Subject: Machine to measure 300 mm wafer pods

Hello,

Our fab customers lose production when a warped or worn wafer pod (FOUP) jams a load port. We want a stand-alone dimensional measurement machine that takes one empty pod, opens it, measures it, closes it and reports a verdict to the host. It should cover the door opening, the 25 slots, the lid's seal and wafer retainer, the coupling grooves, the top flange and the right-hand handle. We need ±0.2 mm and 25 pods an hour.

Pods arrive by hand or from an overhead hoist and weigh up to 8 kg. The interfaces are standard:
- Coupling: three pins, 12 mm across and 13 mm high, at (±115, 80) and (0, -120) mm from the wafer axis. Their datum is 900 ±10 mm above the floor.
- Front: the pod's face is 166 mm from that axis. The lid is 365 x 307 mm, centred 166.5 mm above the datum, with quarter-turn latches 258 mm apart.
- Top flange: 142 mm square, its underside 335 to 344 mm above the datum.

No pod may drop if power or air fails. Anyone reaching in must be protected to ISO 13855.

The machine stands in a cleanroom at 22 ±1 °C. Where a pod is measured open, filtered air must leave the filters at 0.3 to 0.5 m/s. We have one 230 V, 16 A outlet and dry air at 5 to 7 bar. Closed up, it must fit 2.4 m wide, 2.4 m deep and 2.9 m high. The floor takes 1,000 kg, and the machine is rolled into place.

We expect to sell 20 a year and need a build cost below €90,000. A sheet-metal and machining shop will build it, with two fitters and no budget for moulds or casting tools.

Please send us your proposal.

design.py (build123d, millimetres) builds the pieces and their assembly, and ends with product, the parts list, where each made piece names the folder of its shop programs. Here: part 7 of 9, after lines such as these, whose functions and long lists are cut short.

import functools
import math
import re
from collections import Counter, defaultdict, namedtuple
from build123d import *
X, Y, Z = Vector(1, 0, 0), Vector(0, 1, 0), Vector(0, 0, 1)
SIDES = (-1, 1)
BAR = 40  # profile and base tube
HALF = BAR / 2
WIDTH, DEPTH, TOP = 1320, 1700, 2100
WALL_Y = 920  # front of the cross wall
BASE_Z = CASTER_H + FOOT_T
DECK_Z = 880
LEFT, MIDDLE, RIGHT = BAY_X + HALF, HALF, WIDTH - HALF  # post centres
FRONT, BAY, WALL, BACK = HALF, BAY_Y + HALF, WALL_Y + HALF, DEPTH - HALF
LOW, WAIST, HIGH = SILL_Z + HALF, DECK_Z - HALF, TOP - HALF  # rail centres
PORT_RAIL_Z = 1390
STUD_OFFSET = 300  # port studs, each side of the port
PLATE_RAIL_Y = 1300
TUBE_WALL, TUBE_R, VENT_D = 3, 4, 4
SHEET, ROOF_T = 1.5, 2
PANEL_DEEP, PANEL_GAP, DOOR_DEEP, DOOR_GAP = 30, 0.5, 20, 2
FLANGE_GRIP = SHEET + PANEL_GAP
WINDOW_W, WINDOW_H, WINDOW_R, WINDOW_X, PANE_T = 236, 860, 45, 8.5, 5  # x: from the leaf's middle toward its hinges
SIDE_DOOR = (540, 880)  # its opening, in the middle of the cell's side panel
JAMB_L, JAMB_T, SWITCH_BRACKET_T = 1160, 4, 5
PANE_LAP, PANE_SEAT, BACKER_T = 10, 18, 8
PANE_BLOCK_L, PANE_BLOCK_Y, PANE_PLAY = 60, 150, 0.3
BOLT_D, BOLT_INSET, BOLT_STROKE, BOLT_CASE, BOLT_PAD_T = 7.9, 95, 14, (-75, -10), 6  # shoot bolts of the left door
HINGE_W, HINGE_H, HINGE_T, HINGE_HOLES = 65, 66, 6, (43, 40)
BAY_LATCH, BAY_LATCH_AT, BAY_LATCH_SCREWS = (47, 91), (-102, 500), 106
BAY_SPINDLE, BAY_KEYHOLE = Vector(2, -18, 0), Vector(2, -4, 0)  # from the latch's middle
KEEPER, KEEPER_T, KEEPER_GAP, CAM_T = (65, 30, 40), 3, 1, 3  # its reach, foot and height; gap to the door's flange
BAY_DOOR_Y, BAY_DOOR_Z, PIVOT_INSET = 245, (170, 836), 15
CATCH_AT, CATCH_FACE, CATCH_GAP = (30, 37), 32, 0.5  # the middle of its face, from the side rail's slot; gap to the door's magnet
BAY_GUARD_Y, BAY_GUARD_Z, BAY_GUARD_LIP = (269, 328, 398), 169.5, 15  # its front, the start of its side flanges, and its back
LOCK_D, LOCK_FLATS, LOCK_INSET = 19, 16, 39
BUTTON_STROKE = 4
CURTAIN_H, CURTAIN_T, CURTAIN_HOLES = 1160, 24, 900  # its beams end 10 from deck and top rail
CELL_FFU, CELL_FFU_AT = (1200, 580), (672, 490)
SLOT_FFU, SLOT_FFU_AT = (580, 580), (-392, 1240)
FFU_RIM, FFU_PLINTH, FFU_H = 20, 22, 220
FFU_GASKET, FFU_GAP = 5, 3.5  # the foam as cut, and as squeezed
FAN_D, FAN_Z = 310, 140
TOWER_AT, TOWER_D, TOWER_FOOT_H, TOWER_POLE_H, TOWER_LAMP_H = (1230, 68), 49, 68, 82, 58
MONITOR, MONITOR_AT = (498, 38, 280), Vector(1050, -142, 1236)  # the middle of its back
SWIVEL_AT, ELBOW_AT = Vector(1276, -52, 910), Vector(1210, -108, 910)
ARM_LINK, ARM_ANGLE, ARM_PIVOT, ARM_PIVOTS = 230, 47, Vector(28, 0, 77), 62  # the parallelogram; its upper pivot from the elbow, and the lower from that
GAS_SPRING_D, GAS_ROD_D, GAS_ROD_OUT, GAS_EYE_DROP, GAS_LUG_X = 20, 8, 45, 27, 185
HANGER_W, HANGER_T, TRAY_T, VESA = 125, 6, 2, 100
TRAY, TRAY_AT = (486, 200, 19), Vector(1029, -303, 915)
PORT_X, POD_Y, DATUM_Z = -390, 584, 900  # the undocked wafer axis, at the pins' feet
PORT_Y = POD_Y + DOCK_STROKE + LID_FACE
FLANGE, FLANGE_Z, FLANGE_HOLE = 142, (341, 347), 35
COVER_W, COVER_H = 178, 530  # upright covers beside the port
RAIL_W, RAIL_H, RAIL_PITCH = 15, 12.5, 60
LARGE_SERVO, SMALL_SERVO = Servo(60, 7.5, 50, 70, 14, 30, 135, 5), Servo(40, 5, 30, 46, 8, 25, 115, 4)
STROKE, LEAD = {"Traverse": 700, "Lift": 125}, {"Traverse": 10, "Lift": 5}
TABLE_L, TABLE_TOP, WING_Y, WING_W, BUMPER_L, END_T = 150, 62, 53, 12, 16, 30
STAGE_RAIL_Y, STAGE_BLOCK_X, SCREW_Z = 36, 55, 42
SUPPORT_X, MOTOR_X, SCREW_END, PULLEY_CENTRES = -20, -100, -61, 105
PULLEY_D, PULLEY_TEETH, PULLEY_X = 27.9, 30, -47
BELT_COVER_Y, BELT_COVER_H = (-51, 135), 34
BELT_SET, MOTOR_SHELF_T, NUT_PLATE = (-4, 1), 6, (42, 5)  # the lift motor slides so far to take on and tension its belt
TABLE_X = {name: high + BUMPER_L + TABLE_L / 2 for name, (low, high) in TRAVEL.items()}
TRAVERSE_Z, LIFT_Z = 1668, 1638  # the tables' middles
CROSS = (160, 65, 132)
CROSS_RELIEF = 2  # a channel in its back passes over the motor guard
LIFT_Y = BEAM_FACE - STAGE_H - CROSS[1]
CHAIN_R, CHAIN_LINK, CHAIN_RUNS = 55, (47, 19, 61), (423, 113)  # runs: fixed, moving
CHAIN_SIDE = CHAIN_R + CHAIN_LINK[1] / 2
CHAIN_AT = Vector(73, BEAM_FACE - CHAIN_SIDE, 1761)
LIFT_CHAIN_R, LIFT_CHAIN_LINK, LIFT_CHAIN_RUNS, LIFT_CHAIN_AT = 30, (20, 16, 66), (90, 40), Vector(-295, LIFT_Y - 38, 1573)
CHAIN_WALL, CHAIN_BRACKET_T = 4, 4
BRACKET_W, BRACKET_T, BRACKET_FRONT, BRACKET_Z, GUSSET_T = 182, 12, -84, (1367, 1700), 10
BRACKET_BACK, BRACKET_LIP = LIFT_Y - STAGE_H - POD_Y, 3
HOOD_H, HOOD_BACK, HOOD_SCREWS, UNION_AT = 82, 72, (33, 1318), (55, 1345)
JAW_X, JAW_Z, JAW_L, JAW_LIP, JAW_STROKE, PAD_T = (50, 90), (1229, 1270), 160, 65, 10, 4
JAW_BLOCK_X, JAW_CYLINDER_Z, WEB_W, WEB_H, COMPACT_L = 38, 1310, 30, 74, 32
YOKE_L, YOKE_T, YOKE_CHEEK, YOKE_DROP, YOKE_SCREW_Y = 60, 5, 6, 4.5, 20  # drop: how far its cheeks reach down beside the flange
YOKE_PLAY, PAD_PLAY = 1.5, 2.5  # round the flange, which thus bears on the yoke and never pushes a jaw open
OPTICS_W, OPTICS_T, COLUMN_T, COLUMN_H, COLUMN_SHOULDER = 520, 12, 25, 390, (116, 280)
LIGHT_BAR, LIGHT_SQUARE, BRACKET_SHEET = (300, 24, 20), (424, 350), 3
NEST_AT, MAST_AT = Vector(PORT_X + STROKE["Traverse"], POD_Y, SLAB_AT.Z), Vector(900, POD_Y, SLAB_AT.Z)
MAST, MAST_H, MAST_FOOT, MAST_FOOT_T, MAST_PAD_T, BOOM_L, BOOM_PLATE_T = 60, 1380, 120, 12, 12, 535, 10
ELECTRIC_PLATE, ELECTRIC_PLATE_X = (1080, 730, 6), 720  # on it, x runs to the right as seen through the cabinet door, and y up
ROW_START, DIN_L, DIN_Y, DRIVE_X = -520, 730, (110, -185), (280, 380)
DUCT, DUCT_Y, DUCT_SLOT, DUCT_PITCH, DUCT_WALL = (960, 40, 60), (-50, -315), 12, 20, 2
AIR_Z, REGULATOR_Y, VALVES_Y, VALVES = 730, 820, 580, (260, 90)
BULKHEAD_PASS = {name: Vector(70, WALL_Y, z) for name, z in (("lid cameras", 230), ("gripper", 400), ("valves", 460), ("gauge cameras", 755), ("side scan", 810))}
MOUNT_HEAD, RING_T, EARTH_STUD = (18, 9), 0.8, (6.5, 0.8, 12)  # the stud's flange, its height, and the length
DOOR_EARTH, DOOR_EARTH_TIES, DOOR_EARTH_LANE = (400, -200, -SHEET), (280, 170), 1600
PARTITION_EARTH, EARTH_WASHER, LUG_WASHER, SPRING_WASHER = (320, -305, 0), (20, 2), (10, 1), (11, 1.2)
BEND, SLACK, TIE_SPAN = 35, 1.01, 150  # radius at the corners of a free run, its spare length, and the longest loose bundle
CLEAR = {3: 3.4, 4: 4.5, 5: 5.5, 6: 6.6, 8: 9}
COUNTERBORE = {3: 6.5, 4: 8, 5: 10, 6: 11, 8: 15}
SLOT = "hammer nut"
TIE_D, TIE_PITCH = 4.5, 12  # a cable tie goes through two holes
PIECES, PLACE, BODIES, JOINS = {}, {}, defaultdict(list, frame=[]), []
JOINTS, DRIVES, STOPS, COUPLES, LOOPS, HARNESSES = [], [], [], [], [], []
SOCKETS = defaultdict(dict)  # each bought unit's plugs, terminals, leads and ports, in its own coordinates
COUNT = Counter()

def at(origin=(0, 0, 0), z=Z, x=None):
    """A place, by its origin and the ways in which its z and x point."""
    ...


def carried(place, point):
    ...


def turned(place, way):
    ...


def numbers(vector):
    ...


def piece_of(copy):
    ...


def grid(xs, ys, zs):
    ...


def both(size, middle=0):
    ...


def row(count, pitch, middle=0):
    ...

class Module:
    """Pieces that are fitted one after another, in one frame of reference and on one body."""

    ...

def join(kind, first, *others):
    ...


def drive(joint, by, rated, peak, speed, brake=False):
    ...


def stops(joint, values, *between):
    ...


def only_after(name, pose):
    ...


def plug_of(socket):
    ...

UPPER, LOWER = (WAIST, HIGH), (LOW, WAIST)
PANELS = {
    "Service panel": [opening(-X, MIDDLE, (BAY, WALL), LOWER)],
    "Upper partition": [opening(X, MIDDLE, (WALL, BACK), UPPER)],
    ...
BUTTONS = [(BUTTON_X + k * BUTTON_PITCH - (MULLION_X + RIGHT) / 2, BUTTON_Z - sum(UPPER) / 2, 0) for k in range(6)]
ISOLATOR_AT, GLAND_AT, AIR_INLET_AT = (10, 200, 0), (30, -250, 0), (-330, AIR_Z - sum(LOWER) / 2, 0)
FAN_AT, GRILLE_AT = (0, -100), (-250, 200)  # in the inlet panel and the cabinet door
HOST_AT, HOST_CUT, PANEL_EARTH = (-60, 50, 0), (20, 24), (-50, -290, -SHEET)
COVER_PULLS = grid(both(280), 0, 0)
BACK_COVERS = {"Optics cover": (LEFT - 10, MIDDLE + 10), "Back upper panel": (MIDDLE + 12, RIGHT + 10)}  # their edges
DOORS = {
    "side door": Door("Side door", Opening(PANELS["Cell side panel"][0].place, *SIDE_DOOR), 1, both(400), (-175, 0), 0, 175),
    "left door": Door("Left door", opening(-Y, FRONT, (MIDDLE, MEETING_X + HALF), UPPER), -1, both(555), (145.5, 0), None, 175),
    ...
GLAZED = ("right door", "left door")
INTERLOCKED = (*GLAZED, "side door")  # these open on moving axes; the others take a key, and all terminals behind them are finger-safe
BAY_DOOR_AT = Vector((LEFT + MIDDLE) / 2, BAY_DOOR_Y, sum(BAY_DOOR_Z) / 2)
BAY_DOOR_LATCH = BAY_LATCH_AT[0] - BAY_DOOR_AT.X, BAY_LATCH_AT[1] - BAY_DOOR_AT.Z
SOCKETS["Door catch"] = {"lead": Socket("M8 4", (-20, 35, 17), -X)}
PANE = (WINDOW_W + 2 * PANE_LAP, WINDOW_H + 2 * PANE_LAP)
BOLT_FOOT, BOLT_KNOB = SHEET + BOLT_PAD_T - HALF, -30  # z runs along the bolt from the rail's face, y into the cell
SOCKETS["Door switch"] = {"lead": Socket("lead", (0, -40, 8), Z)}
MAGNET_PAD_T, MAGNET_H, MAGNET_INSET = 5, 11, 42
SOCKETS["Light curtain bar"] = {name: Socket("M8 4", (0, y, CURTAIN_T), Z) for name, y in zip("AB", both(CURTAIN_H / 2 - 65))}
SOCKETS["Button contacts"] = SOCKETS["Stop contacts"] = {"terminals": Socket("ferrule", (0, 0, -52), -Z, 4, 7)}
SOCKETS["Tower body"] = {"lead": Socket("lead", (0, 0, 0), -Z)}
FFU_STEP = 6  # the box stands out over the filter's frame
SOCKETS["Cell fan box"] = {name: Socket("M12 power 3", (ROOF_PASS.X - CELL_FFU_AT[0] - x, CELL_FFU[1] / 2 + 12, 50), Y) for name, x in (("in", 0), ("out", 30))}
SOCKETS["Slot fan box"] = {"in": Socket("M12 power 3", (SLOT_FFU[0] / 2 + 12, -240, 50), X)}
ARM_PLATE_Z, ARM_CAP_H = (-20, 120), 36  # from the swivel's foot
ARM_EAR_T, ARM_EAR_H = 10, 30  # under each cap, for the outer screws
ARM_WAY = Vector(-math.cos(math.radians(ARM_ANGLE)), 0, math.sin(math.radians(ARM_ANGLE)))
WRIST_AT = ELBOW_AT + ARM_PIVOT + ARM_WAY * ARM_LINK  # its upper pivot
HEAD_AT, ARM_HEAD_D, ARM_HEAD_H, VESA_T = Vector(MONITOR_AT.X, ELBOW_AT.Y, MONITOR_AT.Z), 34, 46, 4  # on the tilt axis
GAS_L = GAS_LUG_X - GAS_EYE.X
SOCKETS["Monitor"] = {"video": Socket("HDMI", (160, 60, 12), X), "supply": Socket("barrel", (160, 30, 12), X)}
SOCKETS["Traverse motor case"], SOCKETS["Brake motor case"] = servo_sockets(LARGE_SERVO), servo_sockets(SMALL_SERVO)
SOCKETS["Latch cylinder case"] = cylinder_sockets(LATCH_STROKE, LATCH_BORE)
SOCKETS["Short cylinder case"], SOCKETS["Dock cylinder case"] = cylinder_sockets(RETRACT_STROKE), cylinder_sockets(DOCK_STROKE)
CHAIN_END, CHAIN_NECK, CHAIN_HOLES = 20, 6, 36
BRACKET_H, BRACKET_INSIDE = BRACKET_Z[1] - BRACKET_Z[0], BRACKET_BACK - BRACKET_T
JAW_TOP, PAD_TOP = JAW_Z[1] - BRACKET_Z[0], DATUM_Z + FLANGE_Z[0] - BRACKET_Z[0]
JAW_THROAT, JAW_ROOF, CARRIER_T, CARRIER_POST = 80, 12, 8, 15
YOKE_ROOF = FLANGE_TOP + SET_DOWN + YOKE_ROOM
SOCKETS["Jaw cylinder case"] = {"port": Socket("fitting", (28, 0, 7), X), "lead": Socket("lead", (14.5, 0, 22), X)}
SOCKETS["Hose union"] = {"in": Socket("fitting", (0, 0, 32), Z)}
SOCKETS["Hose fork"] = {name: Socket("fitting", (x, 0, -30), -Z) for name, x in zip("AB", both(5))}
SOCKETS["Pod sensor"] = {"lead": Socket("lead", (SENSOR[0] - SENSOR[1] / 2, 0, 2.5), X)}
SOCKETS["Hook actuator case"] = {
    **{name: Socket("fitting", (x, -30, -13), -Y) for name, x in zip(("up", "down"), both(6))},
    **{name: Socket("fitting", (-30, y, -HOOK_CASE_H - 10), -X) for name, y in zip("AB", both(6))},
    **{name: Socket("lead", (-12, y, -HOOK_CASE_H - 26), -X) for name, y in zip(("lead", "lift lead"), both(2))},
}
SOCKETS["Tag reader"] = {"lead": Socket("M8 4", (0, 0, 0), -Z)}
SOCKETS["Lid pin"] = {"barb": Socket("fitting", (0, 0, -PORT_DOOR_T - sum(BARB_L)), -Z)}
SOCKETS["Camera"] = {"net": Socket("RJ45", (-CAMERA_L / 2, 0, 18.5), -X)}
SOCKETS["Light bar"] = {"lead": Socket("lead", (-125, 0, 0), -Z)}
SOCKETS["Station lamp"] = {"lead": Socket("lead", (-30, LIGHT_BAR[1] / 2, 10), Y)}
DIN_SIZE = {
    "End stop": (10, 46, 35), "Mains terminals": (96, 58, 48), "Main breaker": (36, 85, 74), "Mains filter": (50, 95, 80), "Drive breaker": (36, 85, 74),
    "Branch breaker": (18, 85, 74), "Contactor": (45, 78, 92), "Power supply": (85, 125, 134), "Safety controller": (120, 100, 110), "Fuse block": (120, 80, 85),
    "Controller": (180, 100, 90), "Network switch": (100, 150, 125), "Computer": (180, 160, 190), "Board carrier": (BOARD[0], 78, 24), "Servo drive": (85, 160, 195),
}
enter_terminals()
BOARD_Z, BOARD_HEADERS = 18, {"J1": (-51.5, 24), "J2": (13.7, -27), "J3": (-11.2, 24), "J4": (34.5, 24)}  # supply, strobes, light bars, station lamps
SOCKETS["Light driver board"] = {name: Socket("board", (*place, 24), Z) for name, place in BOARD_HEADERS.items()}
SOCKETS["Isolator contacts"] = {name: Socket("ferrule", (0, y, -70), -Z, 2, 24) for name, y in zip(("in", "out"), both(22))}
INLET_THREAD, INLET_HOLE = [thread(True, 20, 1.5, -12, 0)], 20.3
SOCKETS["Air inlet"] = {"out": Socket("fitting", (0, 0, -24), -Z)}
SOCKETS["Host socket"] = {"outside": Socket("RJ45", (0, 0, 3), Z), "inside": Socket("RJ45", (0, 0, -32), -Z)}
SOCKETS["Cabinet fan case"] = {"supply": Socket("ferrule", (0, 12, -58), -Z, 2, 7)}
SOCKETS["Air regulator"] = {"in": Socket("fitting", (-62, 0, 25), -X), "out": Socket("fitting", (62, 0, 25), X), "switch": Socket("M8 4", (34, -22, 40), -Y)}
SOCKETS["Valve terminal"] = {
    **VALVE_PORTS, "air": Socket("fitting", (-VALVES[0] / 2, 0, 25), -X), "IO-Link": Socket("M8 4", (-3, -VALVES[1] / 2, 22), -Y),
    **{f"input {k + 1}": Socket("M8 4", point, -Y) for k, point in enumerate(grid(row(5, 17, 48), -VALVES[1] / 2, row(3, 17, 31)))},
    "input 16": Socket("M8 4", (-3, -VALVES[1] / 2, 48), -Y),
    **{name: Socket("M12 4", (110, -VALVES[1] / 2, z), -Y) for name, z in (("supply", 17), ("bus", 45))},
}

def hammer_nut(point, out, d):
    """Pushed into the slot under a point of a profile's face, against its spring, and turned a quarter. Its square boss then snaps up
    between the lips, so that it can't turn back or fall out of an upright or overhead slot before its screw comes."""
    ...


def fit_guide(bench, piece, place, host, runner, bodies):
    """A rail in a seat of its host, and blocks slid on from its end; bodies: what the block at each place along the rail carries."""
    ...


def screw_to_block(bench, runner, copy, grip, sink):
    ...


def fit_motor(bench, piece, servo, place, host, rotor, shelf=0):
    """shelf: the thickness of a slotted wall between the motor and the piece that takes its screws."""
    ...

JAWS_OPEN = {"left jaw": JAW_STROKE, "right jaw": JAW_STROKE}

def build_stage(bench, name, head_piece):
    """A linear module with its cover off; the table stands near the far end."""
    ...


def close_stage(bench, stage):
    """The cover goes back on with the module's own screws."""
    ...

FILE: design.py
def fit_lift(shop, saddle):
    shop = shop.on("traverse")
    bench = shop.aside(place=at((PORT_X, LIFT_Y, LIFT_Z + TABLE_X["Lift"]), -Y, -Z))
    stage = build_stage(bench, "Lift", "Lift head")
    close_stage(bench, stage)
    nut_plate = bench.put("Motor nut plate", at((-END_T, PULLEY_CENTRES, SCREW_Z), -X), -X * 20)
    motor = fit_motor(bench, "Brake motor", SMALL_SERVO, at((MOTOR_SHELF_T - END_T, PULLEY_CENTRES, SCREW_Z), -X), nut_plate, "lift motor", MOTOR_SHELF_T)
    wheels = [bench.on("lift motor").put("Motor pulley", at((PULLEY_X, PULLEY_CENTRES, SCREW_Z), X), -X * 30),
              bench.on("lift screw").put("Screw pulley", at((PULLEY_X, 0, SCREW_Z), -X), -X * 30)]
    join("clamp", wheels[0], motor[1])
    join("clamp", wheels[1], stage.screw)
    belt = bench.copy("Lift belt", at((PULLEY_X, PULLEY_CENTRES / 2, SCREW_Z), X))
    bench.steps.append({"put": [belt], "in_place": "wound"})  # looped over the pulleys while the motor is slid inward
    bench.joint("lift motor", "hinge", (PULLEY_X, PULLEY_CENTRES, SCREW_Z), X)
    COUPLES.append({"follows": "lift motor", "drive": "lift screw", "between": wheels, "belt": belt})
    drive("lift", motor, 350, 1050, 250, brake=True)
    cover = bench.put("Belt cover", at((-END_T, 0, SCREW_Z), -X), -X * 40)
    bench.by(cover).screws("Cap", 4, grid((BELT_COVER_Y[0] + 12, PULLEY_CENTRES / 2), 0, BELT_COVER_H), Z, cover, stage.head, BELT_COVER_H, sink=11, reach=7)

    centre = Pos(PORT_X, LIFT_Y + CROSS[1] / 2, TRAVERSE_Z)
    back, side = Module(centre, "traverse", bench.steps), CROSS[0] / 2
    cross = back.put("Cross block", (0, 0, 0), Y * 20)
    back.screws("Cap", 6, grid(both(18), CROSS[1] / 2 - CROSS_RELIEF, both(38)), Y, cross, stage.base, CROSS[1] - CROSS_RELIEF, sink=22, reach=9)
    foot = Vector(side, -CROSS[1] / 2, 0)
    bracket = back.put("Lift chain bracket", foot, X * 20)
    back.screws("Button", 5, grid(side + CHAIN_BRACKET_T, 6, (12, 43)), X, bracket, cross, CHAIN_BRACKET_T, reach=9)
    loop = LIFT_CHAIN_AT - centre.position
    chain, end = back.unit(at(loop, X, Z), {"Lift chain": None, "Lift chain end": "lift"}, -Y * 60)
    back.screws("Flat", 4, grid(both(CHAIN_HOLES / 2, loop.X + LIFT_CHAIN_LINK[2] / 2), foot.Y - CHAIN_WALL, loop.Z + LIFT_CHAIN_RUNS[0] - CHAIN_END / 2),
                -Y, chain, bracket, CHAIN_WALL, reach=CHAIN_BRACKET_T)
    shop.fit("lift", bench, -Y * 60)
    shop = shop.on(place=centre)
    shop.screws("Cap", 6, grid(both(68), -CROSS[1] / 2, both(WING_Y)), -Y, cross, saddle, CROSS[1], sink=24, reach=9)
    arm = shop.put("Chain arm", (0, -CROSS[1] / 2, CROSS[2] / 2), X * 210, -Z * 9, -Y * 120)
    shop.screws("Button", 5, grid(both(50), both(18), CROSS[2] / 2 + CHAIN_BRACKET_T)[1:], Z, arm, cross, CHAIN_BRACKET_T, reach=9)
    points = grid(CHAIN_RUNS[1] - CHAIN_END / 2, -CHAIN_SIDE - CHAIN_BRACKET_T, both(CHAIN_HOLES / 2, CHAIN_LINK[2] / 2))
    shop.screws("Button", 4, [p + CHAIN_AT - centre.position for p in points], -Y, arm, "Traverse chain end-1", CHAIN_BRACKET_T, reach=CHAIN_WALL, deep=CHAIN_WALL)
    only_after("traverse", {"lift": STROKE["Lift"]})
    return stage.table


def fit_gripper(shop, table):
    """Springs in the two cylinders close the jaws; air opens them."""
    shop = shop.on("lift", Pos(PORT_X, POD_Y, BRACKET_Z[0]))
    bench = shop.aside()
    floor = bench.put("Bracket floor", (0, 0, 0))
    back = bench.put("Bracket back", (0, 0, 0), Y * 20)
    bench.screws("Cap", 5, grid(both(45), BRACKET_BACK, BRACKET_T / 2), Y, back, floor, BRACKET_T, sink=5.5)
    for x in both((BRACKET_W - GUSSET_T) / 2):
        gusset = bench.put("Gusset", (x, 0, 0), -Y * 20)
        bench.screws("Cap", 5, grid(x, BRACKET_BACK + BRACKET_LIP, (100, BRACKET_H - 30)), Y, back, gusset, BRACKET_T + BRACKET_LIP)
        bench.screws("Flat", 4, grid(x, (-50, 60), 0), -Z, floor, gusset, BRACKET_T)
    jaws = {"left jaw": Rot(0, 0, 180), "right jaw": Location()}
    runners = fit_guide(bench, "Jaw rail", at(z=-Z), floor, "Short block", dict(zip(both(JAW_BLOCK_X), jaws)))
    middle, z, parts = bench.aside(), JAW_CYLINDER_Z - BRACKET_Z[0], {}
    web = middle.put("Gripper web", (0, 0, 0))
    for (name, turn), runner in zip(jaws.items(), runners):
        carrier = bench.on(name, turn).put("Jaw carrier", (0, 0, 0), -Z * 20)
        screw_to_block(bench.on(name), runner, carrier, CARRIER_T, 3)
        case, rod = middle.on(place=turn).unit(at((WEB_W / 2, 0, z), X, turned(turn, Y)), {"Jaw cylinder case": None, "Jaw cylinder rod": name}, X * 20)
        middle.by(case).screws("Cap", 3, grid(both(10), both(10), COMPACT_L)[::3], Z, case, web, COMPACT_L, sink=3.5)
        bench.on(place=turn).joint(name, "slide", (JAW_BLOCK_X, 0, -RAIL_H), X, (0, JAW_STROKE))
        drive(name, [case, rod], 80, 90, 50)
        stops(name, (0, JAW_STROKE), rod, case)
        parts[name] = carrier, rod
    bench.fit("jaw cylinders", middle, -Z * 110)
    bench.screws("Flat", 5, grid(0, (-60, 24), BRACKET_T), Z, floor, web, BRACKET_T)
    yoke = bench.put("Flange yoke", (0, 0, -WEB_H), -Z * 60)
    bench.by(yoke).screws("Cap", 6, grid(0, both(YOKE_SCREW_Y), YOKE_ROOF), -Z, yoke, web, -YOKE_ROOF, sink=14)
    for name, (carrier, rod) in parts.items():
        side = bench.on(name, jaws[name])
        side.screws("Cap", 4, [(JAW_X[0] + CARRIER_POST, 0, z)], X, carrier, rod, CARRIER_POST, sink=4.5, reach=8)
        finger, points = side.aside(), grid(JAW_X[0] + CARRIER_POST / 2, both(20), JAW_TOP - JAW_ROOF)
        jaw = finger.put("Jaw", (0, 0, 0))
        strip = finger.put("Jaw pad", (0, 0, 0), -X * 40)
        finger.screws("Cap", 3, grid((JAW_THROAT + FLANGE / 2 + PAD_PLAY) / 2, both(55), JAW_Z[0] - BRACKET_Z[0]), -Z, jaw, strip, PAD_TOP - PAD_T + BRACKET_Z[0] - JAW_Z[0], sink=4)
        side.fit(name, finger, X * 50)
        for point in points:  # screw and key pass through the yoke
            side.hole(yoke, "clear", point, Z, COUNTERBORE[5], 2 * YOKE_T)
        side.screws("Cap", 5, points, -Z, jaw, carrier, JAW_ROOF, sink=5.5)
    hood = bench.put("Gripper hood", (0, 0, 0), -Y * 180)
    bench.screws("Button", 4, grid(both(HOOD_SCREWS[0]), BRACKET_FRONT, HOOD_SCREWS[1] - BRACKET_Z[0]), -Y, hood, web, SHEET)
    union = at((BRACKET_W / 2, UNION_AT[0], UNION_AT[1] - BRACKET_Z[0]), X)
    bench.put("Hose union", union, X * 20)
    bench.put("Union nut", union, -X * 14, Y * 110)
    join("press", bench.put("Hose fork", union, -X * 14, Y * 110), "Hose union-1")  # the union's collet grips its stem
    corner = Vector(BRACKET_W / 2, LIFT_CHAIN_AT.Y - LIFT_CHAIN_R - LIFT_CHAIN_LINK[1] / 2 - POD_Y, LIFT_CHAIN_AT.Z + LIFT_CHAIN_RUNS[1] - BRACKET_Z[0])
    arm = bench.put("Lift chain arm", corner, X * 20)
    bench.by(arm).screws("Button", 4, grid(BRACKET_SHEET, -21, both(12)), X, arm, gusset, BRACKET_SHEET, reach=6)
    shop.fit("gripper", bench, -Y * 170)
    shop.screws("Cap", 6, grid(both(WING_Y), BRACKET_INSIDE, [LIFT_Z - BRACKET_Z[0] + v for v in (8, -8, -42)]), -Y, back, table, BRACKET_T, sink=6.5, reach=9)
    points = grid(both(CHAIN_HOLES / 2, LIFT_CHAIN_AT.X + LIFT_CHAIN_LINK[2] / 2 - PORT_X), corner.Y - BRACKET_SHEET, corner.Z - CHAIN_END / 2)
    shop.screws("Button", 4, points, -Y, arm, "Lift chain end-1", BRACKET_SHEET, reach=CHAIN_WALL + 1, deep=CHAIN_WALL)


def set_pod(shop):
    """The pod is set on the dock while the lift is raised.
    The pod is loose: the dock's pins carry it to the port, and the jaws into the cell."""
    nest = shop.on("pod", Pos(PORT_X, POD_Y, DATUM_Z))
    nest.unit((0, 0, 0), dict.fromkeys(["Pod shell", "Card holder", "Pod tag"]), Z * 20, -Y * 600)
    nest.steps[-1]["aside"] = {copy: [0, 0, STROKE["Lift"]] for body in ("lift", "left jaw", "right jaw") for copy in BODIES[body]}
    free = {"lift": STROKE["Lift"], "traverse": STROKE["Traverse"], **JAWS_OPEN}
    nest.on("lift").joint("pod", "slide", (0, 0, FLANGE_Z[0]), Y, (0, (FLANGE + YOKE_L) / 2), comes_out=True, after=free)


# ================================================================ Assembly: electrics and air

DIN_ROWS = (
    ["Computer", "Controller", "Board carrier", "Network switch"],
    ["Safety controller", "Fuse block", "Power supply", "Contactor", "Contactor", "Branch breaker", "Branch breaker", "Drive breaker", "Mains terminals", "Mains filter", "Main breaker"],
)
PLATE_PLACE = at((ELECTRIC_PLATE_X, PLATE_RAIL_Y + HALF + ELECTRIC_PLATE[2], sum(LOWER) / 2), Y, -X)


def fit_inlet(shop, piece, sheet, place):
    wall = shop.by(sheet)
    wall.hole(sheet, "clear", Vector(place), Z, INLET_HOLE, SHEET)
    wall.put(piece, place, Z * 30)
    return wall.put("Inlet nut", place, -Z * 60)


def fit_electrics(shop):
    wall = shop.on(place=PLATE_PLACE)
    bench = wall.aside()
    plate = bench.put("Electric plate", (0, 0, 0))
    for y, devices in zip(DIN_Y, DIN_ROWS):
        rail = bench.put("DIN rail", (ROW_START + DIN_L / 2, y, 0), Z * 20)
        bench.by(rail).screws("Button", 4, grid(row(5, (DIN_L - 30) / 4), 0, 1), Z, rail, plate, 1, reach=5)
        x = ROW_START + 20
        for piece in ("End stop", *devices, "End stop"):
            wide, way = DIN_SIZE[piece][0], X * (ROW_START + DIN_L - x + 5)
            device = bench.put(piece, (x + wide / 2, y, 0), way)
            if piece == "End stop":
                join("clamp", device, rail)
            if piece == "Board carrier":
                bench.put("Light driver board", (x + wide / 2, y, BOARD_Z), way)
            x += wide
    for y in DUCT_Y:
        duct = bench.put("Wire duct", (ROW_START + DUCT[0] / 2, y, 0), Z * 20)
        bench.by(duct).screws("Button", 4, grid(both(300), 0, DUCT_WALL), Z, duct, plate, DUCT_WALL, reach=5)
    for x in DRIVE_X:
        case = bench.put("Servo drive", (x, DIN_Y[0], 0), Z * 20)
        bench.by(case).screws("Button", 5, grid(0, both(88), 4), Z, case, plate, 4, reach=ELECTRIC_PLATE[2])
    wall.fit("electric plate", bench, Z * 30, Y * 760)
    wall.screws("Button", 6, grid(both(420), both((WAIST - LOW) / 2), 0), Z, plate, SLOT, ELECTRIC_PLATE[2], then=Z * 70 + Y * 60)

    sheet = fit_panel(shop, "Service panel", PANELS["Service panel"][0])
    for piece, y, pitch in (("Air regulator", REGULATOR_Y, 70), ("Valve terminal", VALVES_Y, 220)):
        unit = shop.put(piece, at((0, y, AIR_Z), -X, -Y), -X * 20)
        shop.by(unit).screws("Button", 5, grid(both(pitch / 2), 0, -SHEET), -Z, sheet, unit, SHEET)

    back = shop.on(place=PANELS["Inlet panel"][0].place)
    sheet = fit_panel(shop, "Inlet panel", PANELS["Inlet panel"][0])
    switch = back.unit(ISOLATOR_AT, {"Isolator plate": None, "Isolator knob": "isolator"}, Z * 30)
    back.put("Panel nut", ISOLATOR_AT, -Z * 60)
    back.put("Isolator contacts", ISOLATOR_AT, -Z * 60)
    back.joint("isolator", "hinge", ISOLATOR_AT, Z, (0, 90), holds_by=switch)
    fit_inlet(shop, "Mains gland", sheet, GLAND_AT)
    fan = back.unit(FAN_AT, {"Cabinet fan case": None, "Cabinet fan": "cabinet fan"}, Z * 70)
    for unit in (fan[0], back.put("Host socket", HOST_AT, Z * 40)):
        join("snap", unit, sheet)
    back.joint("cabinet fan", "hinge", (*FAN_AT, -37), Z)
    drive("cabinet fan", fan, 0.015, 0.03, 16000)


# ================================================================ Assembly: skin


def switch_seat(door):
    """Over the opening's corner at the lock's side, level with the frame's inside."""
    return Pos(door.side * (MAGNET_INSET - door.opening.wide / 2), door.opening.high / 2 + HALF, -BAR)


WELDED_ON = {  # by stud and stitch welds
    "Inlet panel": [("Earth stud", at(PANEL_EARTH, -Z))],
    "Lower partition": [("Earth stud", at(PARTITION_EARTH))],
    "Service panel": [("Latch keeper", Pos((BAY + WALL) / 2 - BAY_DOOR_Y - DOOR_DEEP - KEEPER_GAP, BAY_LATCH_AT[1] + BAY_SPINDLE.Y - sum(LOWER) / 2))],
    "Cell side panel": [("Switch bracket", switch_seat(DOORS["side door"])), *(("Door jamb", at(X * side * SIDE_DOOR[0] / 2, Z, X * side)) for side in SIDES)],
}


def fit_panel(shop, piece, hole):
    side = shop.on(place=hole.place)
    if piece in WELDED_ON:
        bench = side.aside()
        copy = bench.put(piece, (0, 0, 0))
        join("weld", copy, *(bench.put(part, place, (-Z if piece == "Cell side panel" else turned(place, Z)) * 50) for part, place in WELDED_ON[piece]))
        side.fit(piece.lower(), bench, Z * BAR)
    else:
        copy = side.put(piece, (0, 0, 0), Z * BAR)
    for end in SIDES:
        if hole.wide > 2 * hole.high:
            points, out = grid(both(hole.wide / 4), end * (hole.high / 2 - FLANGE_GRIP), -HALF), Y * -end
        else:
            points, out = grid(end * (hole.wide / 2 - FLANGE_GRIP), both(round(hole.high * 0.3)), -HALF), X * -end
        if piece == "Return panel":  # so narrow that two corners hold it
            points = [points[end > 0]]
        if (piece, end) != ("Bay upper panel", 1):  # the light curtain's screws hold that flange
            inward = hole.wide / 4 if piece == "Cell side panel" else 80  # its screws come in by the side door
            rise = hole.high * (copy == "Lower side panel-2")  # and those beside the electric plate by the opening above
            side.screws("Button", 5, points, out, copy, SLOT, FLANGE_GRIP, then=out * inward - Z * 50, onward=Y * rise)
    return copy


def fit_panels(shop, *pieces):
    """Those of their openings that are still open."""
    for piece in pieces:
        for hole in PANELS[piece][COUNT[piece]:]:
            fit_panel(shop, piece, hole)


def fit_covers(shop):
    sheet = shop.put("Backdrop", at((WIDTH / 2, WALL + HALF, sum(UPPER) / 2), Y, -X), Y * 30)
    shop.screws("Button", 5, grid(both(450, WIDTH / 2), WALL + HALF + SHEET, UPPER), Y, sheet, SLOT, SHEET)
    z = sum(UPPER) / 2
    for x, way, under in ((LEFT, X, ["Bay upper panel-1"]), (MIDDLE, -X, [])):
        y = BAY + HALF + FLANGE_GRIP * len(under)
        bar = shop.put("Light curtain bar", at((x, y, z), Y, way), Y * 30)
        shop.screws("Cap", 5, grid(x, y + CURTAIN_T, both(CURTAIN_HOLES / 2, z)), Y, [bar, *under], SLOT, CURTAIN_T + FLANGE_GRIP * len(under), sink=5.5)
    for x in both(STUD_OFFSET, PORT_X):
        points = grid(both(49, x), WALL_Y, PORT_RAIL_Z) + grid(x, WALL_Y, (1079, 1245))
        for point in points:
            hammer_nut(point, -Y, 6)
        spacers = shop.put("Cover spacer", [at(p, -Y) for p in points], -Y * 20)
        cover = shop.put("Port cover", at((x, PORT_Y, DECK_Z + 2 + COVER_H / 2), -Y), X * 2, -Y * 105)
        for spacer, point in zip(spacers, points):
            shop.screws("Button", 6, [point - Y * (WALL_Y - PORT_Y)], -Y, cover, spacer, SHEET, reach=11)
    front = shop.on(place=PANELS["Button panel"][0].place)
    for place, (name, colour) in zip(BUTTONS, {"stop": "Stop", "hold": "Yellow", "start": "Green", "reset": "Blue", "load": "White", "unload": "Yellow"}.items()):
        kind = "Stop" if colour == "Stop" else "Button"
        barrel, cap = front.unit(place, {f"{kind} barrel": None, f"{colour} cap": f"{name} button"}, Z * 30)
        front.joint(f"{name} button", "slide", place, -Z, (0, BUTTON_STROKE))
        stops(f"{name} button", [BUTTON_STROKE], cap, barrel)
        front.put("Panel nut", place, -Z * 60)
        front.put(f"{kind} contacts", place, -Z * 60)


def fit_roof(shop):
    top = TOP + ROOF_T
    cell = shop.put("Cell roof", (0, 0, TOP), Z * 50)
    shop.screws("Button", 5, grid((MIDDLE, RIGHT), (120, 490, 850), top), Z, cell, SLOT, ROOF_T)
    rear = shop.put("Rear roof", (0, WALL_Y, TOP), Z * 50)
    shop.screws("Button", 5, grid((LEFT, MIDDLE, RIGHT), (1020, 1600), top), Z, rear, SLOT, ROOF_T)
    for name, size, centre, roof, torque in (("Cell", CELL_FFU, CELL_FFU_AT, cell, 0.9), ("Slot", SLOT_FFU, SLOT_FFU_AT, rear, 0.45)):
        unit, fan = shop.on(place=Pos(*centre, top + FFU_GAP)), f"{name.lower()} fan"
        gasket = unit.put(f"{name} filter gasket", -Z * FFU_GAP, Z * 20)
        frame, box, wheel, mat = unit.unit((0, 0, 0), {f"{name} filter": None, f"{name} fan box": None, f"{name} fan": fan, f"{name} prefilter": None}, Z * 50)
        points = grid(both(size[0] / 2 - FFU_STEP - FFU_RIM / 2), both(190), -FFU_GAP - ROOF_T)
        for point in points:
            unit.hole(gasket, "clear", point, -Z, CLEAR[5], ROOF_T + FFU_GASKET)
        unit.screws("Button", 5, points, -Z, roof, frame, ROOF_T + FFU_GAP, then=-Z * 300)
        unit.joint(fan, "hinge", (0, 0, FAN_Z), Z)
        drive(fan, [box, wheel], torque, 2 * torque, 8400)
    tower, z = shop.on(place=Pos(*TOWER_AT, top)), TOWER_FOOT_H + TOWER_POLE_H
    parts = [tower.copy("Tower foot"), tower.copy("Tower pole", (0, 0, TOWER_FOOT_H))]
    parts += [tower.copy(piece, (0, 0, z + k * TOWER_LAMP_H)) for k, piece in enumerate(["Tower body", "Blue lamp", "Green lamp", "Amber lamp", "Red lamp", "Tower cap"])]
    tower.step(parts, Z * 50)
    tower.screws("Button", 4, [Vector(0, 18, -ROOF_T).rotate(Axis.Z, angle) for angle in row(3, 120)], -Z, cell, parts[0], ROOF_T, then=-Z * 100)


def fit_back_covers(shop):
    face = DEPTH + SHEET
    for piece, points in (("Optics cover", grid((LEFT, MIDDLE), face, both(400, sum(UPPER) / 2))),
                          ("Back upper panel", grid((MIDDLE + 70, WIDTH / 2), face, UPPER) + grid(RIGHT, face, both(400, sum(UPPER) / 2)))):
        back = shop.on(place=at((sum(BACK_COVERS[piece]) / 2, face, sum(UPPER) / 2), Y, -X))
        sheet = back.put(piece, (0, 0, 0), Z * 30)
        for pull in back.put("Flush pull", COVER_PULLS, Z * 30):
            join("snap", pull, sheet)
        shop.screws("Button", 6, points, Y, sheet, SLOT, SHEET)


def fit_door_switches(shop):
    for name in INTERLOCKED:
        frame = shop.on(place=DOORS[name].opening.place * switch_seat(DOORS[name]))
        switch = frame.put("Door switch", at(z=-Z, x=-X), -Z * 30, -Y * 150)
        into, reach = ("Switch bracket-1", SWITCH_BRACKET_T + 1) if name == "side door" else (SLOT, None)
        frame.screws("Button", 5, grid(both(15), 0, -8), -Z, switch, into, 8, reach=reach, then=-Y * 150)


def fit_bolts(leaf, door, pads):
    """They hold the left leaf in the slots of both rails, and are reached only past the right one, whose cam locks behind it."""
    names = ("lower bolt", "upper bolt")
    for name, end, plate in zip(names, SIDES, pads):
        edge = leaf.on(place=at((door.opening.wide / 2 - BOLT_INSET, end * door.opening.high / 2, -HALF), Y * end, X * end))
        across = X * end * 3 * BOLT_INSET
        case, bolt = edge.unit((0, 0, 0), {"Door bolt case": None, "Door bolt": name}, -Z * (BOLT_STROKE + 4), Y * 80, across)
        edge.screws("Button", 4, grid(both(13), BOLT_FOOT + 3, sum(BOLT_CASE) / 2), Y, case, plate, 3, reach=BOLT_PAD_T - 1, then=Y * 80, onward=across)
        edge.joint(name, "slide", (0, 0, BOLT_KNOB), -Z, (0, BOLT_STROKE), holds_by=[case, bolt], after={"right door lock": 90, "right door": 90})
        stops(name, (0, BOLT_STROKE), bolt, case)
    only_after(leaf.body, dict.fromkeys(names, BOLT_STROKE))


def fit_magnet(leaf, boss):
    target = leaf.by(boss).put("Door magnet", (0, 0, MAGNET_PAD_T), Z * 30)
    leaf.by(target).screws("Cap", 4, [Z * MAGNET_H], Z, target, boss, MAGNET_H, sink=5.5, reach=4.5)


def fit_door(shop, name, door):
    wide, high, side = door.opening.wide, door.opening.high, door.side
    frame, leaf = shop.on(place=door.opening.place), shop.aside(name, door.opening.place)
    sheet = leaf.put(door.piece, (0, 0, 0))
    if name in INTERLOCKED:
        boss = leaf.put("Magnet pad", at((side * (MAGNET_INSET - wide / 2), high / 2 - 21, -SHEET), -Z), -Z * 30)
        join("weld", sheet, boss)
    if door.lock is None:
        pads = leaf.put("Bolt pad", [at(p, -Z) for p in grid(wide / 2 - BOLT_INSET, both((high + sum(BOLT_CASE)) / 2), -SHEET)], -Z * 30)
        join("weld", sheet, *pads)
    if name == "cabinet door":
        join("weld", sheet, leaf.put("Earth stud", at(DOOR_EARTH, -Z), -Z * 30))
        join("snap", leaf.put("Vent grille", GRILLE_AT, Z * 30), sheet)
    if name in GLAZED:
        inside = leaf.on(place=at((side * WINDOW_X, 0, -SHEET), -Z))
        strips = inside.put("Front pane seat", [at((0, k * PANE[1] / 2, 0), Z, X * k) for k in SIDES], Z * 30)
        blocks = inside.put("Front pane block", grid(both((PANE[0] + PANE_SEAT) / 2 + PANE_PLAY), both(PANE_BLOCK_Y), 0), Z * 30)
        join("weld", sheet, *strips, *blocks)  # stitch welds
        inside.put("Front pane", (0, 0, 0), Z * 30)
        bezel = inside.put("Front pane frame", (0, 0, PANE_T), Z * 30)
        for strip in strips:
            leaf.by(strip).screws("Button", 4, grid(both(WINDOW_W / 2 - 10), PANE_SEAT / 2, PANE_T + ROOF_T), Z, bezel, strip, ROOF_T, reach=4.5)
        for strip in blocks:
            leaf.by(strip).screws("Button", 4, [Z * (PANE_T + ROOF_T)], Z, bezel, strip, ROOF_T, reach=4.5)
    if name in INTERLOCKED:
        fit_magnet(leaf, boss)
    join("snap", leaf.put("Flush pull", (*door.pull, 0), Z * 30), sheet)
    lock = f"{name} lock"
    if door.lock is not None:
        place = at((side * (LOCK_INSET - wide / 2), door.lock, 0), Z, X * -side)
        leaf.unit(place, {"Lock barrel": None, "Lock plug": lock}, Z * 30)
        leaf.put("Lock nut", place, -Z * 30)
        leaf.on(lock).put("Lock cam", place, -Z * 20)
    pin = side * (wide / 2 + HALF - HINGE_HOLES[0] / 2)
    hinges = [at((pin, y, 0), Z, X * -side) for y in door.hinges]
    fixed = []
    for place in hinges:
        hinge = leaf.on(place=place)
        backer = hinge.put("Hinge backer", (HINGE_HOLES[0] / 2, 0, -SHEET), -Z * 30)
        outer, inner = hinge.unit((0, 0, 0), {"Hinge frame leaf": "frame", "Hinge door leaf": None}, Z * 20)
        hinge.screws("Flat", 6, grid(HINGE_HOLES[0] / 2, both(HINGE_HOLES[1] / 2), HINGE_T), Z, [inner, sheet], backer, HINGE_T + SHEET, reach=9)
        fixed.append(outer)
    if door.lock is None:
        frame.fit(name, leaf, Z * 50)
    else:  # the lock's cam is hooked in first
        frame.fit(name, leaf, X * side * 14, Z * 50)
        frame.steps[-1]["turn"] = {"at": frame.point((-side * wide / 2, 0, -HALF)), "axis": frame.way(Y * -side), "angle": 4 if name in GLAZED else 3}
    skin, thick = (["Cell side panel-1", "Door jamb-2"], SHEET + JAMB_T) if name == "side door" else ([], 0)
    for place, outer in zip(hinges, fixed):
        post = frame.on(place=place * Pos(-HINGE_HOLES[0] / 2, 0))
        into = post.put("Hinge backer", -Z * thick, -Z * WIDTH / 2) if skin else SLOT
        post.screws("Flat", 6, grid(0, both(HINGE_HOLES[1] / 2), HINGE_T), Z, [outer, *skin], into, HINGE_T + thick, reach=10)
    frame.joint(name, "hinge", (pin, 0, HINGE_T), Y * side, (0, door.swing), holds_by="hand", after={lock: 90})
    if door.lock is None:
        fit_bolts(frame.on(name), door, pads)
    else:
        leaf.joint(lock, "hinge", (side * (LOCK_INSET - wide / 2), door.lock, 0), Z * -side, (0, 90))


def fit_bay_door(shop):
    """It hangs on two hidden pivots; a magnetic catch with a safety contact draws it shut, and a turn latch locks it."""
    place = at(BAY_DOOR_AT, -Y)
    leaf = shop.aside("bay door", place)
    sheet = leaf.put("Bay door", (0, 0, 0))
    boss = leaf.put("Magnet pad", at((MIDDLE - HALF - CATCH_AT[0] - BAY_DOOR_AT.X, LOW + CATCH_AT[1] - BAY_DOOR_AT.Z, -SHEET), -Z), -Z * 30)
    join("weld", sheet, boss)
    fit_magnet(leaf, boss)
    pivot = Vector(LEFT + HALF + PIVOT_INSET, BAY + HALF + PIVOT_INSET, 0)
    for k, (z, up, out) in enumerate(((LOW + 10, Z, X), (WAIST - 10, -Z, Y))):
        bench = shop.aside(place=at(pivot + Z * z, up, out))
        body = bench.put("Pivot block", (0, 0, 0))
        join("press", bench.put("Pivot pin", (0, 0, -12), Z * 20), body)
        shop.fit(f"bay door pivot {k + 1}", bench, Z * 40)
        shop.on(place=bench.frame).screws("Cap", 5, grid(7, (28, 58), -10), X, body, SLOT, PIVOT_INSET + 7, sink=8)
        if not k:
            shop.fit("bay door", leaf, Z * 25)
            shop.put("Pivot spacer", pivot + Z * (BAY_DOOR_Z[1] + 0.3), Z * 50)

    latch = shop.on("bay door", place * Pos(*BAY_DOOR_LATCH))
    lever = latch.on("bay door latch")
    parts = [latch.copy("Bay latch case"), lever.copy("Bay latch lever", BAY_SPINDLE), latch.copy("Bay latch lock", BAY_KEYHOLE), lever.copy("Bay latch cam", BAY_SPINDLE)]
    latch.step(parts, -Z * 40)
    latch.screws("Button", 3, grid(0, both(BAY_LATCH_SCREWS / 2), 0), Z, sheet, parts[0], SHEET)
    latch.joint(lever.body, "hinge", BAY_SPINDLE, Z, (0, 90), holds_by=parts[:2])
    shop.joint("bay door", "hinge", pivot + Z * BAY_DOOR_AT.Z, -Z, (0, 90), holds_by="hand", after={lever.body: 90})
    catch = shop.put("Door catch", at((MIDDLE - HALF, BAY_DOOR_Y + DOOR_DEEP, LOW), -X, -Y), Y * 30)
    shop.by(catch).screws("Button", 5, grid((-28, -50), 0, 8), Z, catch, SLOT, 8)
    guard = shop.put("Bay guard", (BAY_DOOR_AT.X, 0, BAY_GUARD_Z), -Z * 35, -Y * 200)
    for x, out in ((LEFT, X), (MIDDLE, -X)):
        shop.screws("Button", 5, grid(x + out.X * (HALF + FLANGE_GRIP), both(16, sum(BAY_GUARD_Y[1:]) / 2 - 2), LOW), out, guard, SLOT, FLANGE_GRIP, then=-Z * 50)


def fit_monitor_arm(shop, bracket):
    """It swivels at the post and the elbow, rises on a gas-sprung parallelogram, and pans and tilts at the head."""
    swivel, elbow, lift, stay, wrist, pan, tilt = (shop.on(f"console {name}".strip()) for name in ("", "elbow", "lift", "stay", "wrist", "pan", "tilt"))
    spring, plunger = shop.on("gas spring"), shop.on("gas spring rod")
    upper, eye, lower = (ELBOW_AT + ARM_PIVOT - Z * z for z in (0, GAS_EYE_DROP, ARM_PIVOTS))
    extension, knuckle = swivel.copy("Arm extension", SWIVEL_AT), elbow.copy("Arm knuckle", ELBOW_AT)
    bar, socket = lift.copy("Monitor arm", at(upper, Y, ARM_WAY)), wrist.copy("Arm wrist", WRIST_AT)
    head, plate = pan.copy("Arm head", HEAD_AT), tilt.copy("Arm monitor plate", HEAD_AT)
    others = [swivel.copy("Elbow cap", ELBOW_AT), stay.copy("Arm stay", at(lower, Y, ARM_WAY)),
              spring.copy("Gas spring tube", at(eye, Y, ARM_WAY)), plunger.copy("Gas spring rod", at(eye, Y, ARM_WAY))]
    shop.step([extension, knuckle, bar, socket, head, plate, *others], -Z * 80, -Y * 60)
    shop.joint(swivel.body, "hinge", SWIVEL_AT, Z, (-10, 135), holds_by=[bracket, extension])
    swivel.joint(elbow.body, "hinge", ELBOW_AT, Z, (-15, 80), holds_by=[extension, knuckle])
    elbow.joint(lift.body, "hinge", upper, Y, (-45, 5), holds_by=[knuckle, bar])
    elbow.joint(stay.body, "hinge", lower, Y)
    lift.joint(wrist.body, "hinge", WRIST_AT, Y)
    lift.joint(spring.body, "hinge", eye + ARM_WAY * GAS_L, Y)
    spring.joint(plunger.body, "slide", eye + ARM_WAY * (GAS_ROD_OUT + 20), ARM_WAY, (-5, 25))
    wrist.joint(pan.body, "hinge", HEAD_AT - Z * ARM_HEAD_H, Z, (-30, 5), holds_by=[socket, head])
    pan.joint(tilt.body, "hinge", HEAD_AT, -X, (-2, 15), holds_by=[head, plate])
    for first, second, point in ((stay, wrist, WRIST_AT - Z * ARM_PIVOTS), (plunger, elbow, eye)):
        LOOPS.append({"between": [first.body, second.body], "at": numbers(point), "axis": numbers(Y)})
    return plate

def fit_console(shop):
    bracket, (foot, top) = shop.put("Arm bracket", SWIVEL_AT, -Y * 50), (SWIVEL_AT.Z + z for z in ARM_PLATE_Z)
    shop.screws("Flat", 6, grid(RIGHT, -ARM_EAR_T, (foot - 18, top + 18)), -Y, bracket, SLOT, ARM_EAR_T)
    shop.screws("Cap", 6, grid(RIGHT, -20, (foot + 9, top - 9)), -Y, bracket, SLOT, 20, sink=10)
    shop.put("Arm bracket cap", [at(SWIVEL_AT + Z * z, Z * end, X * end) for end, z in zip(SIDES, ARM_PLATE_Z)], -Y * 50)
    plate = fit_monitor_arm(shop, bracket)
    console = shop.on("console tilt")
    bench = console.aside()
    hanger = bench.put("Tray hanger", MONITOR_AT)
    tray = bench.put("Keyboard tray", at(TRAY_AT, -Z), Z * 30)
    join("weld", tray, hanger)  # stitch welds
    console.fit("keyboard tray", bench, -Y * 50)
    monitor = console.put("Monitor", at(MONITOR_AT, -Y), -Y * 50)
    console.screws("Button", 4, [MONITOR_AT + p for p in grid(both(VESA / 2), HANGER_T + VESA_T, both(VESA / 2))], Y, [plate, hanger], monitor, HANGER_T + VESA_T)
    for piece, x, y in (("Keyboard", -38, -15), ("Mouse", 182, -25)):
        join("rests", console.put(piece, TRAY_AT + Vector(x, y, TRAY_T), Z * 40), tray)


# ================================================================ Assembly: wiring and hoses

Cable = namedtuple("Cable", "kind d colours", defaults=[""])
CORD, FAN_CABLE = Cable("3x2.5 mains cord H07RN-F", 11, "brown blue green-yellow"), Cable("3x0.75 cable 600 V", 5.8, "brown blue green-yellow")
MOTOR_CORES, SENSOR_CORES = "brown black grey green-yellow red white", "brown white blue black"
MOTOR_CABLES = Cable("6x0.5 screened servo cable 600 V", 6, MOTOR_CORES), Cable("4x0.14 screened twisted-pair cable", 5, SENSOR_CORES)
MOVING_MOTOR_CABLES = Cable("6x0.34 screened robot cable 600 V", 6, MOTOR_CORES), Cable("4x0.14 screened twisted-pair robot cable", 5, SENSOR_CORES)
NETWORK, MOVING_NETWORK, VIDEO = Cable("Cat6", 5), Cable("Cat6 robot cable", 5), Cable("HDMI cable", 5)
LAMP_LEAD, MOVING_LAMP_LEAD, DC_CABLE = Cable("2x0.25 cable", 3.5, "brown blue"), Cable("2x0.25 robot cable", 3.5, "brown blue"), Cable("2x0.5 cable", 4.5, "brown blue")
SIGNAL, SENSOR_LEAD = Cable("4x0.25 PUR cable", 4.5, SENSOR_CORES), Cable("4x0.1 robot cable", 2.5, SENSOR_CORES)
TOWER_LEAD = Cable("5x0.25 cable", 5, "red orange green blue black")
BUTTON_CABLE = Cable("12x0.14 cable", 5.6, "white brown green yellow grey pink blue red black violet orange turquoise")
HOSE, VACUUM_HOSE, SUPPLY_HOSE = Cable("PU hose 4x2.5", 4), Cable("PU hose 4x3", 4), Cable("PU hose 8x5.5", 8)
MAINS_COLOURS, DC_COLOURS, SUPPLY = ("brown", "blue", "green-yellow"), ("red", "black"), ("+24V", "0V")
Spot = namedtuple("Spot", "at way off")  # where a free length starts, its way there, and the side to which a tied bundle lies


class Bed(namedtuple("Bed", "copy out level thick place", defaults=(0, Location()))):
    """A face to which bundles are tied: through two holes if it has a thickness, else round the copy. u and v are its other two axes, in their order."""

    def points(self, u, v, off=0):
        sizes = [u, v]
        sizes.insert([abs(part) for part in self.out].index(1), self.level)
        return [carried(self.place, point + self.out * off) for point in grid(*sizes)]

    def __call__(self, u, v, off=8):
        """A point before the face."""
        return self.points(u, v, off)[0]


class Loom:
    """A harness: a tree of runs between ends and holds, and the wires and cables that find their ways through it."""

    def __init__(self, name, **more):
        self.harness = {"name": name, **more, "ends": {}, "holds": {}, "runs": [], "wires": [], "cables": []}
        self.spots, self.spans, self.lines = {}, [], []

    def end(self, name, leaves=None):
        """A copy's socket; leaves: the cable's way out of an angled plug."""
        if name not in self.spots or leaves:
            copy, key = re.fullmatch(r"(.+-\d+) (.+)", name).groups()
            socket = SOCKETS[piece_of(copy)][key]
            place, proud = PLACE[copy] * at(socket.at, socket.out, socket.row), plug_of(socket).proud
            out = turned(place, Z)
            entry = {"on": copy, "by": socket.by, "at": numbers(place.position), "out": numbers(out), "row": numbers(turned(place, X))}
            entry |= {"pitch": socket.pitch} if socket.pitch else {"keyed": "numbered sleeves"} if proud else {}
            if socket.by == "board":
                entry = {"board": copy, "ref": key, "keyed": "coding pins"}
            if socket.by.startswith(("board", "pluggable", "M12 power")):  # plugs with screw terminals
                entry["fitted_in_place"] = True
            self.harness["ends"][name] = entry | ({"exit": numbers(leaves)} if leaves else {})
            self.spots[name] = Spot(place.position + out * proud * 0.6, leaves, None) if leaves else Spot(place.position + out * proud, out, None)
        return name

    def single(self, name, by, point, way, **more):
        """An end that is no socket."""
        self.harness["ends"][name] = {"by": by, "at": numbers(point), "along" if by == "strip" else "out": numbers(way), **more}
        self.spots[name] = Spot(Vector(point), way, None)
        return name

    def ring(self, name, fastener, way):
        """A lug under a lock washer."""
        return self.single(name, "ring M5", carried(PLACE[fastener], -Z * RING_T), way, on=fastener, row=numbers(turned(PLACE[fastener], Z)))

    def plug_after(self, step, *ends):
        """Ends that are pushed home on the bench, while a hand still reaches them."""
        for name in ends:
            self.harness["ends"][name]["after"] = step

    def hold(self, point, along, off=Vector(), **by):
        """A breakout, unless a piece or a tie holds the bundle there."""
        name = f"{'tie' if 'tie' in by else 'grip' if by else 'fork'} {len(self.harness['holds']) + 1}"
        self.harness["holds"][name] = {**by, "along": numbers(along)}
        self.spots[name] = Spot(Vector(point), along, off)
        return name

    def ties(self, bed, along, u, v):
        out, along, points = turned(bed.place, bed.out), turned(bed.place, along), bed.points(u, v)
        for point in points * bool(bed.thick):
            for aside in both(TIE_PITCH / 2):
                Module().hole(bed.copy, "clear", point + out.cross(along) * aside, out, TIE_D, bed.thick)
        return [self.hold(point, along, out, tie=bed.copy) for point in points]

    def tie(self, bed, along, u, v):
        return self.ties(bed, along, u, v)[0]

    def mount(self, copy, along):
        return self.hold(carried(PLACE[copy], Z * MOUNT_HEAD[1]), along, turned(PLACE[copy], Z), tie=copy)

    def off(self, name, *moves):
        """An end, and the corners that these moves lead to from there."""
        way = [self.end(name), self.spots[name].at]
        for move in moves:
            way.append(way[-1] + Vector(move))
        return [name, *way[2:]]

    def run(self, first, *way, **more):
        """Ends and holds in turn, with the corners between them, and the free length of what moves."""
        first, corners, length = self.end(first), [], None
        for item in way:
            if isinstance(item, str):
                self.spans.append((first, corners, self.end(item), length, more))
                first, corners, length = item, [], None
            elif isinstance(item, (int, float)):
                length = item
            else:
                corners.append(Vector(item))

    def duct(self, copy, lane, *others):
        """The ends that face a duct, and these others, come in by the nearest slot; it gives the last breakout."""
        place, drops, trunk = PLACE[copy], defaultdict(list), []
        for name in self.harness["ends"]:
            own, way = carried(place.inverse(), self.spots[name].at), turned(place.inverse(), self.spots[name].way)
            if name in others or (0 < -own.Y * way.Y < 120 and 0 < own.Z < DUCT[2] and abs(own.X) < DUCT[0] / 2):
                x = round(own.X / DUCT_PITCH) * DUCT_PITCH
                start = self.off(name, self.spots[name].way * 20) if name in others else [name]
                drops[x].append([*start, carried(place, Vector(x, math.copysign(DUCT[1] / 2 + 8, own.Y), own.Z))])
        for x in sorted(drops):
            point = carried(place, Vector(x, *lane))
            if not trunk and len(drops[x]) == 1:
                trunk = [*drops[x][0], point]
                continue
            fork = self.hold(point, turned(place, X))
            for drop in drops[x]:
                self.run(*drop, fork)
            if trunk:
                self.run(*trunk, fork, **({"in": copy} if len(trunk) == 1 and (point - self.spots[trunk[0]].at).length > TIE_SPAN else {}))
            trunk = [fork]
        return fork

    def wire(self, net, first, second, size, amps=0):
        self.harness["wires"].append([net, first, second, size, amps])
        self.lines.append((*(self.end(pin.rpartition(".")[0]) for pin in (first, second)), 0.8 + 1.8 * math.sqrt(float(size.split()[0])), False))

    def wires(self, first, second, nets, mm2, colours, amps, pins=(1, 1)):
        """Side by side, from these pins onward."""
        for k, net in enumerate(nets):
            self.wire(net, f"{first}.{pins[0] + k}", f"{second}.{pins[1] + k}", f"{mm2} mm2 {colours[k % len(colours)]}", amps * (net != "PE"))

    def cable(self, cable, first, second, nets=(), amps=0.1, pin=1):
        """A net for each core, or None if it is spare; pin: that of the first core at the second end."""
        cores = [[net, str(k + 1), str(pin + k), colour, amps * (net != "PE")] for k, (net, colour) in enumerate(zip(nets, cable.colours.split())) if net]
        self.harness["cables"].append({"kind": cable.kind, "d": cable.d, "from": first, "to": second, **({"cores": cores} if cores else {})})
        self.lines.append((self.end(first), self.end(second), cable.d, bool(re.search("robot|hose|cord", cable.kind))))

    def spans_between(self, first, last, came=None):
        if first == last:
            return []
        for k, (a, corners, b, length, more) in enumerate(self.spans):
            if k != came and first in (a, b) and (rest := self.spans_between(b if first == a else a, last, k)) is not None:
                return [k, *rest]

    def free_length(self, first, corners, last):
        start, end = self.spots[first], self.spots[last]
        points = [start.at, *corners, end.at]
        legs = [b - a for a, b in zip(points, points[1:])]
        if corners:
            turns = [(math.radians(a.get_angle(b)), min(a.length, b.length)) for a, b in zip(legs, legs[1:])]
            return sum(leg.length for leg in legs) - sum(min(BEND * math.tan(turn / 2), room / 2) * (2 - turn / math.tan(turn / 2)) for turn, room in turns if turn > 0.01)
        out, back = (spot.way if spot.off is None or spot.way.dot(chord) > 0 else -spot.way for spot, chord in ((start, legs[0]), (end, -legs[0])))
        handle = legs[0].length / 3 / math.cos(math.radians(out.get_angle(-back)) / 4) ** 2
        return Edge.make_bezier(start.at, start.at + out * handle, end.at + back * handle, end.at).length

    def close(self):
        """Each tied bundle lies on its face. What is stiff and at rest is dressed; the rest is cut to length."""
        members, across = defaultdict(list), defaultdict(float)
        for first, last, d, springy in self.lines:
            for k in self.spans_between(first, last):
                members[k].append((d, springy))
        for k, (first, corners, last, length, more) in enumerate(self.spans):
            sizes = [d for d, springy in members[k]]
            for name in (first, last):
                across[name] = max(across[name], min(sum(sizes), 1.2 * math.hypot(*sizes)))
        for name, hold in self.harness["holds"].items():
            spot = self.spots[name]
            self.spots[name] = spot._replace(at=spot.at + spot.off * round(across[name] / 2 + 0.5, 1))
            hold["at"] = numbers(self.spots[name].at)
        for k, (first, corners, last, length, more) in enumerate(self.spans):
            free = self.free_length(first, corners, last)
            if not (length or more) and free > TIE_SPAN and len(members[k]) > 3:
                more = {"cover": "ties"}
            if not length and any(springy for d, springy in members[k]):
                length = SLACK * free
            via = [first, *([math.ceil(length)] if length else []), *map(numbers, corners), last]
            self.harness["runs"].append({"via": via, **more, **({} if length or "in" in more else {"dressed": True})})
        HARNESSES.append(self.harness)


PLATE = Bed("Electric plate-1", Z, 0, ELECTRIC_PLATE[2], PLATE_PLACE)
LOW_WALL, HIGH_WALL = (Bed(f"{name} partition-1", X, BAR, SHEET) for name in ("Lower", "Upper"))
SERVICE_WALL, BAY_FLOOR = Bed("Service panel-1", -X, 0, SHEET), Bed("Bay floor-1", Z, BASE_Z + HALF + SHEET, SHEET)
OPTICS_BED = Bed("Optics plate-1", Z, DECK_Z + OPTICS_T, OPTICS_T, Pos(PORT_X, 0))
UNDER_DECK, MAST_BACK = Bed("Cell deck-1", -Z, DECK_Z - SHEET), Bed("Mast tube-1", Y, MAST_AT.Y + MAST / 2, TUBE_WALL)
OPTICS_EDGE = OPTICS_W / 2 - 15


def lay_link(name, cable, first, second, moves=(), nets=(), amps=0.1, **more):
    """One cable or hose between two units."""
    loom = Loom(name, **more)
    loom.cable(cable, first, second, nets, amps)
    loom.run(*loom.off(first, *moves), second)
    loom.close()


def past_bulkhead(name):
    """A point behind one of its grommets, and one before it."""
    return [BULKHEAD_PASS[name] + Y * y for y in (25, -25)]
